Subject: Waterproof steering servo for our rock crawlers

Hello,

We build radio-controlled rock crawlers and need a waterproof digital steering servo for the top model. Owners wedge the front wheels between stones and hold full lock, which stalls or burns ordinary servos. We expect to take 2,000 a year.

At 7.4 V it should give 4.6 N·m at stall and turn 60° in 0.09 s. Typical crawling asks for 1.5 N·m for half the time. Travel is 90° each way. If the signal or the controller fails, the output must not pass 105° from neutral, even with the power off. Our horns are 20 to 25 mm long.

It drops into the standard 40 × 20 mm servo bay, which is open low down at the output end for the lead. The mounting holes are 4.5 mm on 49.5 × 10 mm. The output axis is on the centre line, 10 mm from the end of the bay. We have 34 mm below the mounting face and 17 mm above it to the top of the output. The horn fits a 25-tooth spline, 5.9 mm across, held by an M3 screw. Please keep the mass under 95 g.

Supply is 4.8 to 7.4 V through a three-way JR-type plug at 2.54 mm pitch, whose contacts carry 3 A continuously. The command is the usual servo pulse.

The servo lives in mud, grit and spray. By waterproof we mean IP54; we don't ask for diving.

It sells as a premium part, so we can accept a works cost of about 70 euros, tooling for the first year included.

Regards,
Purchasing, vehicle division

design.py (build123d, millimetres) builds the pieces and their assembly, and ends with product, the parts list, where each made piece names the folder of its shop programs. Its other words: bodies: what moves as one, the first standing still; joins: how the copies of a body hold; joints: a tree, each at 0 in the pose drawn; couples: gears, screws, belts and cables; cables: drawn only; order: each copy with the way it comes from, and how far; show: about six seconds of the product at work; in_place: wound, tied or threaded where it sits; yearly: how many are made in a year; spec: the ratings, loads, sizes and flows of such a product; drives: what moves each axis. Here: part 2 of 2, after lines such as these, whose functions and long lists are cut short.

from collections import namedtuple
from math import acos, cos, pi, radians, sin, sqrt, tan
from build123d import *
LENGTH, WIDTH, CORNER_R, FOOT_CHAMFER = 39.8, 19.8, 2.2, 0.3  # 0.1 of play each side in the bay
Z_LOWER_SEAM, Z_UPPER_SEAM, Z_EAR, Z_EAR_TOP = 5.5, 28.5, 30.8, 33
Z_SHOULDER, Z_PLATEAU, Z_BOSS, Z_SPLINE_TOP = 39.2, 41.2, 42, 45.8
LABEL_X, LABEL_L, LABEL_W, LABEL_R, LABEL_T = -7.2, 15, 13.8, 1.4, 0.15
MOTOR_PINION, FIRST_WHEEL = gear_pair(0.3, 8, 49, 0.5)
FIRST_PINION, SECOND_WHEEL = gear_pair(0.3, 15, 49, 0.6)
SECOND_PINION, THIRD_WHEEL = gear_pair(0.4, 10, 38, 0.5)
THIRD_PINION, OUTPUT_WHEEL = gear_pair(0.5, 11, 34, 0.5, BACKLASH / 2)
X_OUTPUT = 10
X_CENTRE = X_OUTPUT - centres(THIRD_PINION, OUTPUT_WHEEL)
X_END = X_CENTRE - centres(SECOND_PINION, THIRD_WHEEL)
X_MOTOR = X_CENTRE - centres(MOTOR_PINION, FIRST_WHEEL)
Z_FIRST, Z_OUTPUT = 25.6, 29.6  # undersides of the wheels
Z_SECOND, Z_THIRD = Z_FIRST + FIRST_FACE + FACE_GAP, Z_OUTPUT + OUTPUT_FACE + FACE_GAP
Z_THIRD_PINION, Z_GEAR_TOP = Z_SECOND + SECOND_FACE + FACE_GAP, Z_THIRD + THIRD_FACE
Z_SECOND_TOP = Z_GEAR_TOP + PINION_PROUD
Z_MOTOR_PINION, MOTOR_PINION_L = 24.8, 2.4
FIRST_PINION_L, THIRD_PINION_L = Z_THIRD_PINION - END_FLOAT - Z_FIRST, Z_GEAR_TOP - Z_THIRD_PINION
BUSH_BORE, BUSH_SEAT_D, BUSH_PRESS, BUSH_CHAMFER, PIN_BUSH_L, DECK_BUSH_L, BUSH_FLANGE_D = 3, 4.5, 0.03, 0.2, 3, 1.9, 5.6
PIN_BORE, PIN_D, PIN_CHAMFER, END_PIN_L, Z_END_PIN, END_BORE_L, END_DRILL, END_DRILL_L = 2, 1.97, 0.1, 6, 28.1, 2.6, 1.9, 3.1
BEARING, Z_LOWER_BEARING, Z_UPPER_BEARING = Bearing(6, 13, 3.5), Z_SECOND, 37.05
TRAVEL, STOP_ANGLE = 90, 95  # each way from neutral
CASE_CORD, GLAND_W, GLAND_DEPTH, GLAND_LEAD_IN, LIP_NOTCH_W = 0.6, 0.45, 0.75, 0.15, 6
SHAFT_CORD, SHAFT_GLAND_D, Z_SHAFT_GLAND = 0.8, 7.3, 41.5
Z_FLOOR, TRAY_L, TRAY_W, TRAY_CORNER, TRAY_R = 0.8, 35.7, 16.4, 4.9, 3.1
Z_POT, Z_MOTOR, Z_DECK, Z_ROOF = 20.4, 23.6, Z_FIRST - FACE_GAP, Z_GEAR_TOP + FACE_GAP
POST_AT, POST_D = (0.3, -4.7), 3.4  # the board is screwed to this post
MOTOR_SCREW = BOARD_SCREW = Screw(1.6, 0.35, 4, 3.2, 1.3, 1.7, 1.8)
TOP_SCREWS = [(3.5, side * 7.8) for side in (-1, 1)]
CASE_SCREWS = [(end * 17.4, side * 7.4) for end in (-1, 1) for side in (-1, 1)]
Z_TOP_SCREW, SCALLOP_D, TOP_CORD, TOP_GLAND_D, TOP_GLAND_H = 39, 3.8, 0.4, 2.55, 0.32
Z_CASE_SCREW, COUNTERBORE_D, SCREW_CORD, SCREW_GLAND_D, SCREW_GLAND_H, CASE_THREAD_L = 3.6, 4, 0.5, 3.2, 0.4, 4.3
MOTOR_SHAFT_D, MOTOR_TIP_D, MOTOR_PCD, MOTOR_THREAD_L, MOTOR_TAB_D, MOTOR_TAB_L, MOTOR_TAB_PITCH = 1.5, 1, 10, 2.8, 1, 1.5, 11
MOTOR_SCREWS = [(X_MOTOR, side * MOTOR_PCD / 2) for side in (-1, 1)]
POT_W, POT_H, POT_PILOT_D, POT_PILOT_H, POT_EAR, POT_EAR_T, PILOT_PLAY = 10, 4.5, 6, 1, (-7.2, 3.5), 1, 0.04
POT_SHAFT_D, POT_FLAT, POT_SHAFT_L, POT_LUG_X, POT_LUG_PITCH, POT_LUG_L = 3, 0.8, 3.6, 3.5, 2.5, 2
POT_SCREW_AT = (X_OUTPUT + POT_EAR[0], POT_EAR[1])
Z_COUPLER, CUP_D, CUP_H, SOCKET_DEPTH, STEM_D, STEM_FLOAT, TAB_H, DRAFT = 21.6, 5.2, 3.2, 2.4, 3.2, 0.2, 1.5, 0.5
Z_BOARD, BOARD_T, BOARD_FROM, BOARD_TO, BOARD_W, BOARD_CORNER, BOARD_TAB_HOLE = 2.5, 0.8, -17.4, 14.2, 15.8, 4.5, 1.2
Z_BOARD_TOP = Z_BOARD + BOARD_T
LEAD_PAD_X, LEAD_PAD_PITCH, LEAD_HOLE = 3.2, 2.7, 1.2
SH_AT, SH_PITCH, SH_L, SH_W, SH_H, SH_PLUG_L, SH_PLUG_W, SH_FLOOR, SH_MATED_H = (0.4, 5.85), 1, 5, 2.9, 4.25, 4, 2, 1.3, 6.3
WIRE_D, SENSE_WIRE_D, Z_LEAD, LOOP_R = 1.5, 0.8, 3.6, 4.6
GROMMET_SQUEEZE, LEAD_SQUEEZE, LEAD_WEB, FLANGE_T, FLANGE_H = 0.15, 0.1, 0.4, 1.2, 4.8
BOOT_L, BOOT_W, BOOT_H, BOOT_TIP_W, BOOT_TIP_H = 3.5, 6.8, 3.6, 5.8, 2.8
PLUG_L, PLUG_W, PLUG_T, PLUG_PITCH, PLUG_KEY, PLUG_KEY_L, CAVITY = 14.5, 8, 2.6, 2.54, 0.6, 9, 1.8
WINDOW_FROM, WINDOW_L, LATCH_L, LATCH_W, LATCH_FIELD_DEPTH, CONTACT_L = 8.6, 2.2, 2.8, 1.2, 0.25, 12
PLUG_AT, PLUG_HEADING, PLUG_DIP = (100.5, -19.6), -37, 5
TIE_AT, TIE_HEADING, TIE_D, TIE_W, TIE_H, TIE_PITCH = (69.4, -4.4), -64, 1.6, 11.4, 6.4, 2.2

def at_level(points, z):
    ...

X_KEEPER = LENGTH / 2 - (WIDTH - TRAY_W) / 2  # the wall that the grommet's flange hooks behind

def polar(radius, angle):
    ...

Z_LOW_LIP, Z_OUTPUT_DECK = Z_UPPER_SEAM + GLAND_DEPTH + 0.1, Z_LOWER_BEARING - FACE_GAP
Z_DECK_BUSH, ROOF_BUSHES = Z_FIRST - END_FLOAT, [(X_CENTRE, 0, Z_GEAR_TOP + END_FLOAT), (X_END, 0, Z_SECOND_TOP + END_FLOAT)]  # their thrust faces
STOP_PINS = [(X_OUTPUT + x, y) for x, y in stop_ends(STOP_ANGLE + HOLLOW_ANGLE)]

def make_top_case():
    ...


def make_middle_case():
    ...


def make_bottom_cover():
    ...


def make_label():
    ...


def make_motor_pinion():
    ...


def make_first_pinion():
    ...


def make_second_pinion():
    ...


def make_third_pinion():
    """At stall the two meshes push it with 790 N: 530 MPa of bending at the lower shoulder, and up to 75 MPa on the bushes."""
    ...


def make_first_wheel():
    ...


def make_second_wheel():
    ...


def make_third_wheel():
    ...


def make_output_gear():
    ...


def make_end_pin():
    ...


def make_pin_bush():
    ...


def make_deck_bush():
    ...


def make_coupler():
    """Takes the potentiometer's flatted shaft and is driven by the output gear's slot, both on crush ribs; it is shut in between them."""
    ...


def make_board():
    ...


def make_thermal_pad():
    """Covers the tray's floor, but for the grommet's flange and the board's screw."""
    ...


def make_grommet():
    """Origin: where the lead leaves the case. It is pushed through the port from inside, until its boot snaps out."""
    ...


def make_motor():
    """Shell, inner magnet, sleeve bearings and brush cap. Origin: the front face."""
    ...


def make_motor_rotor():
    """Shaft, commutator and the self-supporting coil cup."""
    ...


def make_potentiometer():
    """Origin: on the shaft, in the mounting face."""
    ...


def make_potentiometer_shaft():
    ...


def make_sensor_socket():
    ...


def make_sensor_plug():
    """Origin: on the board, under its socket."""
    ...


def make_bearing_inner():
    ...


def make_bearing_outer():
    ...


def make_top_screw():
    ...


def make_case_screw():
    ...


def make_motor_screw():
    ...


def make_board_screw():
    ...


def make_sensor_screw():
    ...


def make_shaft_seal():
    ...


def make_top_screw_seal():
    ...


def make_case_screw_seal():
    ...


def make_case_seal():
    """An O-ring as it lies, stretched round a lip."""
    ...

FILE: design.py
def make_plug():
    """Origin: the middle of the face where the wires go in."""
    along = (Align.MIN, Align.CENTER, Align.CENTER)
    with BuildPart() as plug:
        Box(PLUG_L, PLUG_W, PLUG_T, align=along)
        with BuildSketch(Plane.YZ.offset(PLUG_L)), Locations((-PLUG_W / 2, -PLUG_T / 2), (PLUG_W / 2, -PLUG_T / 2)):
            RegularPolygon(PLUG_KEY, 4)
        extrude(amount=-PLUG_KEY_L, mode=Mode.SUBTRACT)
        with Locations((WINDOW_FROM - LATCH_L, 0, PLUG_T / 2)):  # the sunk field between grip and nose, in which the latches stand
            Box(LATCH_L + WINDOW_L, PLUG_W, 2 * LATCH_FIELD_DEPTH, align=along, mode=Mode.SUBTRACT)
        with GridLocations(0, PLUG_PITCH, 1, 3):
            Box(PLUG_L - 0.7, CAVITY, CAVITY, align=along, mode=Mode.SUBTRACT)
            Box(PLUG_L, 0.9, 0.9, align=along, mode=Mode.SUBTRACT)
            with Locations((WINDOW_FROM - LATCH_L, 0, PLUG_T / 2)):
                Box(LATCH_L + WINDOW_L, CAVITY, PLUG_T / 2, align=along, mode=Mode.SUBTRACT)
                Box(LATCH_L, LATCH_W, (PLUG_T - CAVITY) / 2, align=(Align.MIN, Align.CENTER, Align.MAX))
    return plug.part


def make_plug_contact():
    """Crimp barrel, lance and square socket for a 0.64 pin."""
    along, side = (Align.MIN, Align.CENTER, Align.CENTER), CAVITY - 0.04
    start = PLUG_L - 0.7 - CONTACT_L
    with BuildPart() as contact:
        with BuildSketch(Plane.YZ.offset(start)):
            Circle(side / 2)
        extrude(amount=WINDOW_FROM - start)
        with Locations((WINDOW_FROM, 0, 0)):
            Box(start + CONTACT_L - WINDOW_FROM, side, side, align=along)
            Box(start + CONTACT_L - WINDOW_FROM, 0.64, 0.64, align=along, mode=Mode.SUBTRACT)
        with Locations((WINDOW_FROM + 0.05, 0, side / 2)):
            Box(1.2, 1, 0.6, align=along)
        with BuildSketch(Plane.YZ.offset(start)):
            Circle(WIRE_D / 2)
        extrude(amount=4, mode=Mode.SUBTRACT)
    return contact.part


def make_twist_tie():
    def full(value):
        return value / sqrt(abs(value)) * abs(value) ** 0.2 if abs(value) > 1e-9 else 0

    turns = [radians(angle) for angle in range(-60, 661, 30)]
    points = [(TIE_PITCH * (turn / (2 * pi) - 0.8), TIE_W / 2 * full(cos(turn)), (TIE_D + TIE_H * (1 + full(sin(turn)))) / 2) for turn in turns]
    with BuildPart() as tie:
        with BuildLine():
            path = Spline(points)
        with BuildSketch(Plane(path @ 0, z_dir=path % 0)):
            Circle(TIE_D / 2)
        sweep(path=path)
    return tie.part


# ---- Places
def meshed(driver, angle, follower, toward):
    """The turn at which a gear meshes with one that stands at angle; toward points from that one to it."""
    return (toward + 180 + 180 / follower.teeth - (angle - toward) * driver.teeth / follower.teeth) % (360 / follower.teeth)


THIRD_TURN = meshed(OUTPUT_WHEEL, 0, THIRD_PINION, 180)
SECOND_TURN = meshed(THIRD_WHEEL, THIRD_TURN, SECOND_PINION, 180)
FIRST_TURN = meshed(SECOND_WHEEL, SECOND_TURN, FIRST_PINION, 0)
MOTOR_TURN = meshed(FIRST_WHEEL, FIRST_TURN, MOTOR_PINION, 180)
OVER, UP, DOWN, ALONG = Rot(180, 0, 0), [0, 0, 1], [0, 0, -1], [1, 0, 0]
PLUG_PLACE = (Pos(*PLUG_AT, PLUG_L * sin(radians(PLUG_DIP)) + PLUG_T / 2 * cos(radians(PLUG_DIP)))
              * Rot(0, 0, PLUG_HEADING) * Rot(0, PLUG_DIP, 0))


def on_axis(x, z, turn=0.0):
    return Location((x, 0, z), (0, 0, turn))


# The folded lead: the red core's x, y, z, then the bearing and the rise of the line from it to the orange core.
LEAD_FOLDS = [
    (36, 0.2, 4, 95, 5), (45, 1.5, 4, 93, 20), (52, 1.2, 4.4, 80, 30), (58, -0.8, 4.8, 68, 35), (63.3, -3.8, 4.8, 55, 30),
    (67.6, -7.2, 4.7, 48, 25), (72, -12.2, 4.5, 42, 30), (77, -17.5, 3.9, 45, 40), (81.7, -21, 2.8, 60, 55),
    (86, -22, 2.3, 100, 75), (88.3, -19.8, 2.3, 90, 90), (85.8, -16.6, 2.1, 55, 65), (79.7, -12, 2, 50, 45),
    (71, -3.5, 2.4, 48, 0), (64.6, 3.8, 2.1, 42, 35), (59.9, 11.1, 2.3, 40, 80), (55.7, 15.5, 2.3, 0, 90),
    (50.6, 16.7, 2.3, 0, 90), (46.9, 14, 2.3, 0, 90), (47.1, 9.4, 2.3, 0, 90), (51.7, 4.7, 2.2, 50, 70),
    (59.6, -0.4, 2, 55, 25), (67.6, -7, 2.4, 48, 0), (75.5, -16.6, 1.5, 42, 20), (83, -24.6, 2.2, 50, 70),
    (89.2, -26.6, 2.3, 0, 90), (94.2, -24.6, 2.3, 0, 90), (94.6, -20, 2.1, 30, 60), (89.5, -14.2, 2, 60, 25),
    (80.6, -9.6, 3.9, 55, 10), (70.8, -3.8, 3.95, 48, 0), (62.4, 3, 4.6, 48, 10), (55.6, 9.6, 2.6, 45, 10),
    (51.6, 12.6, 2.2, 48, 0), (49, 13.4, 4.8, 50, 0), (50.6, 11, 7.2, 52, 0), (55, 7.4, 7.2, 53, 0), (62.2, 2, 6.6, 53, 0),
    (70.5, -4, 5.5, 55, 0), (80.1, -10, 5.6, 60, 0), (89, -14.2, 5.6, 64, 0), (95, -16.6, 4.8, 60, 0)]


def lead_core(side):
    """Side 1 is the orange core, 0 the red, -1 the brown: from its pad, over the service loop, through grommet and folds, to its contact."""
    x_flange = X_KEEPER - FLANGE_T
    x_rise, z_rise = x_flange - LOOP_R, Z_LEAD + LOOP_R
    loop = [(LEAD_PAD_X, side * LEAD_PAD_PITCH, Z_BOARD_TOP, UP), (LEAD_PAD_X, side * LEAD_PAD_PITCH, z_rise, UP),
            ((LEAD_PAD_X + x_rise) / 2, side * (LEAD_PAD_PITCH + WIRE_D) / 2, z_rise + LOOP_R, ALONG), (x_rise, side * WIRE_D, z_rise, DOWN)]
    straight = [Vector(x, side * WIRE_D, Z_LEAD) for x in (x_flange, LENGTH / 2 + BOOT_L)]
    folds = [Vector(x, y, z) + Vector(*polar(cos(radians(rise)), radians(bearing)), sin(radians(rise))) * (side * WIRE_D)
             for x, y, z, bearing, rise in LEAD_FOLDS]
    end = [(PLUG_PLACE * Pos(x, side * PLUG_PITCH, 0)).position for x in (-1, 3)]
    points = straight + folds + end
    ways = ([Vector(ALONG)] * 2
            + [(b - a).normalized() + (c - b).normalized() for a, b, c in zip(points[1:], folds, points[3:])] + [end[1] - end[0]] * 2)
    return ([["case", [x, y, z], way] for x, y, z, way in loop]
            + [["case", list(point), list(way.normalized())] for point, way in zip(points, ways)])


def sense_wire(side):
    """From its lug, in a bight along the side wall, down into the plug: 15 of slack, to plug it in before the board goes on."""
    x_lug, z_lug = X_OUTPUT + POT_LUG_X, Z_POT - POT_H - POT_LUG_L
    way = [([x_lug, side * POT_LUG_PITCH, z_lug], DOWN),
           ([x_lug + 0.8, 4.6 + 0.4 * side, z_lug - 4.4 + side], [-0.3, 0.95, 0]),
           ([10, 7.6, z_lug - 2.6 + side], [-0.85, 0, 0.5]),
           ([4.6, 6.8, z_lug - 0.2 + side], [-0.98, -0.2, 0]),
           ([SH_AT[0] - side * SH_PITCH, SH_AT[1], Z_BOARD_TOP + SH_MATED_H], DOWN)]
    return [["case", point, heading] for point, heading in way]


if __name__ == "__main__":
    bush, end_pin, case_seal, contact = make_pin_bush(), make_end_pin(), make_case_seal(), make_plug_contact()
    top_screw, case_screw, motor_screw = make_top_screw(), make_case_screw(), make_motor_screw()
    top_seal, screw_seal = make_top_screw_seal(), make_case_screw_seal()
    inner_ring, outer_ring = make_bearing_inner(), make_bearing_outer()
    assembly = Compound(children=[
        Location() * make_middle_case(),  # Middle case-1
        Location() * make_top_case(),  # Top case-1
        Location() * make_bottom_cover(),  # Bottom cover-1
        on_axis(LABEL_X, Z_PLATEAU) * make_label(),  # Label-1
        on_axis(X_OUTPUT, Z_LOWER_BEARING) * make_output_gear(),  # Output gear-1
        on_axis(X_CENTRE, Z_THIRD_PINION, THIRD_TURN) * make_third_pinion(),  # Third pinion-1
        on_axis(X_CENTRE, Z_GEAR_TOP, THIRD_TURN) * OVER * make_third_wheel(),  # Third wheel-1
        on_axis(X_END, Z_SECOND_TOP, SECOND_TURN) * OVER * make_second_pinion(),  # Second pinion-1
        on_axis(X_END, Z_SECOND, SECOND_TURN) * make_second_wheel(),  # Second wheel-1
        on_axis(X_CENTRE, Z_FIRST + FIRST_PINION_L, FIRST_TURN) * OVER * make_first_pinion(),  # First pinion-1
        on_axis(X_CENTRE, Z_FIRST, FIRST_TURN) * make_first_wheel(),  # First wheel-1
        on_axis(X_MOTOR, Z_MOTOR_PINION, MOTOR_TURN) * make_motor_pinion(),  # Motor pinion-1
        *[Pos(*at) * end_pin for at in [(X_END, 0, Z_END_PIN), *at_level(STOP_PINS, Z_OUTPUT_DECK - END_PIN_L)]],  # End pin
        on_axis(X_CENTRE, Z_DECK_BUSH) * OVER * make_deck_bush(),  # Deck bush-1
        *[Pos(x, y, z + PIN_BUSH_L) * OVER * bush for x, y, z in ROOF_BUSHES],  # Pin bush
        *[on_axis(X_OUTPUT, z) * inner_ring for z in (Z_UPPER_BEARING, Z_LOWER_BEARING)],  # Bearing inner
        *[on_axis(X_OUTPUT, z) * outer_ring for z in (Z_UPPER_BEARING, Z_LOWER_BEARING)],  # Bearing outer
        on_axis(X_MOTOR, Z_MOTOR) * make_motor(),  # Motor-1
        on_axis(X_MOTOR, Z_MOTOR, MOTOR_TURN) * make_motor_rotor(),  # Motor rotor-1
        on_axis(X_OUTPUT, Z_POT) * make_potentiometer(),  # Potentiometer-1
        on_axis(X_OUTPUT, Z_POT) * make_potentiometer_shaft(),  # Potentiometer shaft-1
        on_axis(X_OUTPUT, Z_COUPLER) * make_coupler(),  # Coupler-1
        Pos(0, 0, Z_BOARD) * make_board(),  # Board-1
        Pos(*SH_AT, Z_BOARD_TOP) * make_sensor_socket(),  # Sensor socket-1
        Pos(*SH_AT, Z_BOARD_TOP) * make_sensor_plug(),  # Sensor plug-1
        Pos(*POST_AT, Z_BOARD) * OVER * make_board_screw(),  # Board screw-1
        Pos(0, 0, Z_FLOOR) * make_thermal_pad(),  # Thermal pad-1
        Pos(LENGTH / 2, 0, Z_LEAD) * make_grommet(),  # Grommet-1
        on_axis(X_OUTPUT, Z_SHAFT_GLAND - SHAFT_CORD / 2) * make_shaft_seal(),  # Shaft seal-1
        *[Pos(0, 0, seam + GLAND_DEPTH / 2) * case_seal for seam in (Z_UPPER_SEAM, Z_LOWER_SEAM)],  # Case seal
        *[Pos(x, y, Z_TOP_SCREW) * top_screw for x, y in TOP_SCREWS],  # Top screw
        *[Pos(x, y, Z_TOP_SCREW - TOP_GLAND_H / 2) * top_seal for x, y in TOP_SCREWS],  # Top screw seal
        *[Pos(x, y, Z_CASE_SCREW) * OVER * case_screw for x, y in CASE_SCREWS],  # Case screw
        *[Pos(x, y, Z_CASE_SCREW + SCREW_GLAND_H / 2) * screw_seal for x, y in CASE_SCREWS],  # Case screw seal
        *[Pos(x, y, Z_DECK) * motor_screw for x, y in MOTOR_SCREWS],  # Motor screw
        Pos(*POT_SCREW_AT, Z_POT - POT_EAR_T) * OVER * make_sensor_screw(),  # Sensor screw-1
        PLUG_PLACE * make_plug(),  # Plug-1
        *[PLUG_PLACE * Pos(0, side * PLUG_PITCH, 0) * contact for side in (-1, 0, 1)],  # Plug contact
        Location((*TIE_AT, 0), (0, 0, TIE_HEADING)) * make_twist_tie(),  # Twist tie-1
    ])

ALUMINIUM, PIN_STEEL, BRONZE = "aluminium 6061-T6", "bearing steel 100Cr6", "phosphor bronze"
# The gears are case-hardened. The motor pinion has a bore too small to grind: it is cut from tempered bar
HARD_STEEL, TOUGH_STEEL = "case-hardening steel 16MnCr5", "alloy steel 42CrMo4"
MOTOR = "coreless DC motor 17 x 20, 7.4 V, 28000 rpm, 28 mN m and 11 A at stall"
POT = "servo potentiometer 10 mm, 5 kohm, 220 degrees"
BALL_BEARING = "ball bearing 618/6, open, 6x13x3.5"
PLUG = "JR servo plug, 3-way, 2.54 mm, with crimp contacts"


def thread(screw, x, y, start, length):
    return {"male": False, "d": screw.d, "pitch": screw.pitch, "from": [x, y, start], "to": [x, y, start + length]}


def copies(name, count):
    return [f"{name}-{n + 1}" for n in range(count)]


def hinge(name, x, z, **more):
    return {"name": name, "type": "hinge", "on": "case", "moves": name, "at": [x, 0, z], "axis": UP, **more}


def mesh(follows, drive, pinion, wheel, between):
    return {"follows": follows, "drive": drive, "ratio": -wheel.teeth / pinion.teeth, "between": between}


def put(names, way=UP, travel=20):
    return {"put": names, "from": way, "travel": travel}


product = {
    "name": "Waterproof digital steering servo",
    "yearly": 2000,
    "pieces": {
        "Top case": {"folder": "top_case", "material": ALUMINIUM, "finish": "#2e2e31 anodised"},
        "Middle case": {"folder": "middle_case", "material": ALUMINIUM, "finish": "#2e2e31 anodised"},
        "Bottom cover": {"folder": "bottom_cover", "material": ALUMINIUM, "finish": "#2e2e31 anodised"},
        "Label": {"folder": "label", "material": "PET", "finish": "#6e6e70 plastic"},
        "Output gear": {"folder": "output_gear", "material": HARD_STEEL, "finish": "nickel"},
        "Third pinion": {"folder": "third_pinion", "material": HARD_STEEL, "finish": "blackened steel"},
        "Third wheel": {"folder": "third_wheel", "material": HARD_STEEL, "finish": "nickel"},
        "Second pinion": {"folder": "second_pinion", "material": HARD_STEEL, "finish": "nickel"},
        "Second wheel": {"folder": "second_wheel", "material": HARD_STEEL, "finish": "nickel"},
        "First pinion": {"folder": "first_pinion", "material": HARD_STEEL, "finish": "nickel"},
        "First wheel": {"folder": "first_wheel", "material": HARD_STEEL, "finish": "nickel"},
        "Motor pinion": {"folder": "motor_pinion", "material": TOUGH_STEEL, "finish": "nickel"},
        "End pin": {"folder": "end_pin", "material": PIN_STEEL, "finish": "steel"},
        "Pin bush": {"folder": "pin_bush", "material": BRONZE, "finish": "bronze"},
        "Deck bush": {"folder": "deck_bush", "material": BRONZE, "finish": "bronze"},
        "Coupler": {"folder": "coupler", "material": "acetal (POM)", "finish": "white plastic"},
        "Board": {"folder": "board", "material": "FR4", "finish": "green plastic"},
        "Thermal pad": {"folder": "thermal_pad", "material": "silicone", "finish": "light blue rubber"},
        "Grommet": {"folder": "grommet", "material": "rubber NBR", "finish": "black rubber"},
        "Bearing inner": {"bought": BALL_BEARING, "material": "steel", "finish": "steel", "grams": 0.55},
        "Bearing outer": {"bought": BALL_BEARING, "material": "steel", "finish": "steel", "grams": 1.35},
        "Motor": {"bought": MOTOR, "material": "steel", "finish": "zinc steel", "grams": 18,
                  "threads": [thread(MOTOR_SCREW, 0, y, 0, -MOTOR_THREAD_L) for _, y in MOTOR_SCREWS]},
        "Motor rotor": {"bought": MOTOR, "material": "steel", "finish": "copper", "grams": 2.5},
        "Potentiometer": {"bought": POT, "material": "PBT-GF30", "finish": "black plastic", "grams": 0.9},
        "Potentiometer shaft": {"bought": POT, "material": "brass", "finish": "brass", "grams": 0.4},
        "Sensor socket": {"bought": "JST SH socket BM03B-SRSS-TB, 3-way, top entry", "material": "PA6", "finish": "beige plastic", "grams": 0.06},
        "Sensor plug": {"bought": "JST SH plug SHR-03V-S-B, 3-way, with crimp contacts", "material": "PBT-GF30", "finish": "white plastic",
                        "grams": 0.05},
        "Shaft seal": {"bought": "ORING 5.8x0.8", "material": "rubber NBR", "finish": "black rubber"},
        "Case seal": {"bought": "case O-ring, 0.6 cord, 33 bore, NBR 70, stretched round the lip", "material": "rubber NBR",
                      "finish": "black rubber", "grams": 0.04},
        "Top screw seal": {"bought": "ORING 1.6x0.4", "material": "rubber NBR", "finish": "black rubber"},
        "Case screw seal": {"bought": "ORING 2x0.5", "material": "rubber NBR", "finish": "black rubber"},
        "Top screw": {"bought": "ISO4762 M1.6x16", "finish": "blackened steel"},
        "Case screw": {"bought": "ISO4762 M2x30", "finish": "blackened steel"},
        "Motor screw": {"bought": "ISO7045 M1.6x4"},
        "Board screw": {"bought": "ISO7045 M1.6x4"},
        "Sensor screw": {"bought": "ISO7045 M2x4"},
        "Plug": {"bought": PLUG, "material": "PA6", "finish": "black plastic", "grams": 0.2},
        "Plug contact": {"bought": PLUG, "material": "phosphor bronze", "finish": "nickel", "grams": 0.07},
        "Twist tie": {"bought": "twist tie, plastic-coated wire, 1.6 x 65", "material": "PVC", "finish": "black plastic", "grams": 0.25},
    },
    "bodies": {
        "case": ["Middle case-1"],
        "output": ["Output gear-1", "Bearing inner-1", "Bearing outer-2", "Coupler-1", "Potentiometer shaft-1"],
        "third gear": ["Third pinion-1", "Third wheel-1"],
        "second gear": ["Second pinion-1", "Second wheel-1"],
        "first gear": ["First pinion-1", "First wheel-1"],
        "rotor": ["Motor rotor-1", "Motor pinion-1"],
    },
    "joins": [
        *[[f"{stage} pinion-1", f"{stage} wheel-1", "press"] for stage in ("First", "Second", "Third")],
        ["Motor pinion-1", "Motor rotor-1", "press"],
        ["Bearing outer-1", "Top case-1", "press"],
        ["Bearing outer-2", "Output gear-1", "press"],
        ["Coupler-1", "Output gear-1", "press"],
        ["Coupler-1", "Potentiometer shaft-1", "press"],
        *[[pin, "Middle case-1", "glue"] for pin in copies("End pin", 3)],  # retaining compound: a press would strain the boss's thin side
        ["Deck bush-1", "Middle case-1", "press"],
        ["Pin bush-1", "Top case-1", "press"],
        ["Pin bush-2", "Top case-1", "press"],
        ["Board-1", "Motor-1", "solder"],
        ["Sensor socket-1", "Board-1", "solder"],
        ["Label-1", "Top case-1", "glue"],
    ],
    "joints": [
        hinge("output", X_OUTPUT, Z_UPPER_BEARING, range=[-TRAVEL, TRAVEL]),  # the controller's range; the tongue meets its stop 5 degrees beyond
        hinge("third gear", X_CENTRE, Z_THIRD),
        hinge("second gear", X_END, Z_THIRD),
        hinge("first gear", X_CENTRE, Z_FIRST),
        hinge("rotor", X_MOTOR, Z_MOTOR),
    ],
    "couples": [
        mesh("third gear", "output", THIRD_PINION, OUTPUT_WHEEL, ["Third pinion-1", "Output gear-1"]),
        mesh("second gear", "third gear", SECOND_PINION, THIRD_WHEEL, ["Second pinion-1", "Third wheel-1"]),
        mesh("first gear", "second gear", FIRST_PINION, SECOND_WHEEL, ["First pinion-1", "Second wheel-1"]),
        mesh("rotor", "first gear", MOTOR_PINION, FIRST_WHEEL, ["Motor pinion-1", "First wheel-1"]),
    ],
    # Lead, bridge and shunt leave the motor 10.1 A at stall: 25.5 mN m x 235 x 0.77 = 4.61 N m. 28000 rpm / 235 = 119 rpm without drag.
    # The rated torque takes 3.3 A and is for half the time, which is 2.3 A rms and 3.6 W in the winding; at 70 C the bare case sheds 4 W.
    "drives": [{"joint": "output", "by": ["Motor-1", "Motor rotor-1"], "rated": 1.5, "peak": 4.61, "speed": 667, "brake": False}],
    # Supply: 4.8 to 7.4 V, 10 A for 0.6 s at stall, from the vehicle's regulator through the plug and the red and brown cores (20 AWG) to J1.
    # Logic: 3.3 V, 10 mA, from the regulator U2, for the controller U1 and the potentiometer.
    # Motor: MOSFET bridge Q1 to Q4 over the shunt R10; its two terminals are soldered into the board at M1.
    # Position: the potentiometer, on three wires and a keyed plug to the socket J2, read by U1. Command: the pulse on the orange core.
    # Overload: U1 reads the shunt and sums the current's square. It lets the stall current pass for 0.6 s, which warms the winding by 43 K
    # and the plug's contacts by 23 K, and then holds it to 2.3 A rms, under the plug's 3 A. At 70 C on the thermistor R8 it cuts the drive.
    # There is no brake, fan or stop button: pulling the plug stops the drive.
    "cables": [
        *[{"d": WIRE_D, "finish": colour, "through": lead_core(side)}
          for side, colour in ((1, "#f5803c plastic"), (0, "#ee4a3c plastic"), (-1, "#964a44 plastic"))],
        *[{"d": SENSE_WIRE_D, "finish": colour, "through": sense_wire(side)}
          for side, colour in ((1, "black plastic"), (0, "yellow plastic"), (-1, "red plastic"))],
    ],
    # Gears, bearings and seals go in greased, and every screw with a removable threadlocker.
    # After their presses, the bushes are sized with a ball and the second pinion's bore is reamed again.
    # The coupler's tab is turned to point along the case before the output gear goes on at neutral.
    # The lead is drawn through the seated grommet, with silicone sealant that fills its grooves and holds it, and is then soldered
    # to the varnished board; its loop lets the cover stand 12 off for that.
    "order": [
        put(["Middle case-1"]),
        put(["Deck bush-1", *copies("End pin", 3)]),
        {"group": "motor", "steps": [put(["Motor-1", "Motor rotor-1"]), put(["Motor pinion-1"])]},
        put(["@motor"], DOWN, 30),
        put(copies("Motor screw", 2)),
        {"group": "sensor", "steps": [put(["Potentiometer-1", "Potentiometer shaft-1"]), put(["Coupler-1"])]},
        put(["@sensor"], DOWN, 35),
        put(["Sensor screw-1"], DOWN, 25),
        {"group": "first", "steps": [put(["First wheel-1"]), put(["First pinion-1"])]},
        put(["@first"]),
        {"group": "second", "steps": [put(["Second wheel-1"]), put(["Second pinion-1"])]},
        put(["@second"]),
        {"group": "shaft", "steps": [put(["Output gear-1"]), put(["Bearing inner-2", "Bearing outer-2"], DOWN)]},
        put(["@shaft"]),
        {"group": "third", "steps": [put(["Third pinion-1"]), put(["Third wheel-1"])]},
        put(["@third"], travel=25),
        put(["Case seal-1"]),
        {"group": "top", "steps": [put(["Top case-1"]), put(copies("Pin bush", 2), DOWN), put(["Shaft seal-1"], DOWN),
                                   put(["Bearing inner-1", "Bearing outer-1"], DOWN)]},
        put(["@top"]),
        put(copies("Top screw seal", 2)),
        put(copies("Top screw", 2)),
        {"group": "electronics", "steps": [put(["Board-1"]), put(["Sensor socket-1"]), put(["Sensor plug-1"])]},
        put(["@electronics"], DOWN),
        put(["Board screw-1"], DOWN),
        {"group": "bottom", "steps": [put(["Bottom cover-1"]), {"put": ["Grommet-1"], "path": [[-7, 0, 0], [0, 0, 15]]},
                                      put(["Thermal pad-1"]), put(["Case seal-2"])]},
        put(["@bottom"], DOWN),
        put(copies("Case screw seal", 4), DOWN),
        put(copies("Case screw", 4), DOWN, 35),
        put(["Label-1"]),
        put(["Plug-1", *copies("Plug contact", 3)]),
        {"put": ["Twist tie-1"], "in_place": "tied"},
    ],
    "show": [
        {"move": {"output": TRAVEL}, "seconds": 1.2},
        {"move": {"output": -TRAVEL}, "seconds": 2},
        {"move": {"output": 30}, "seconds": 1.2},
        {"move": {"output": -30}, "seconds": 0.8},
        {"move": {"output": 0}, "seconds": 0.8},
    ],
    "spec": {"grams": 82.3, "volts": 7.4, "watts": 24, "ip": 54,  # 3.3 A at the rated load
             "loads": [{"joint": "output", "newton_metres": 4.61}],
             "mates": [["Output gear-1", "M3"]]},
}
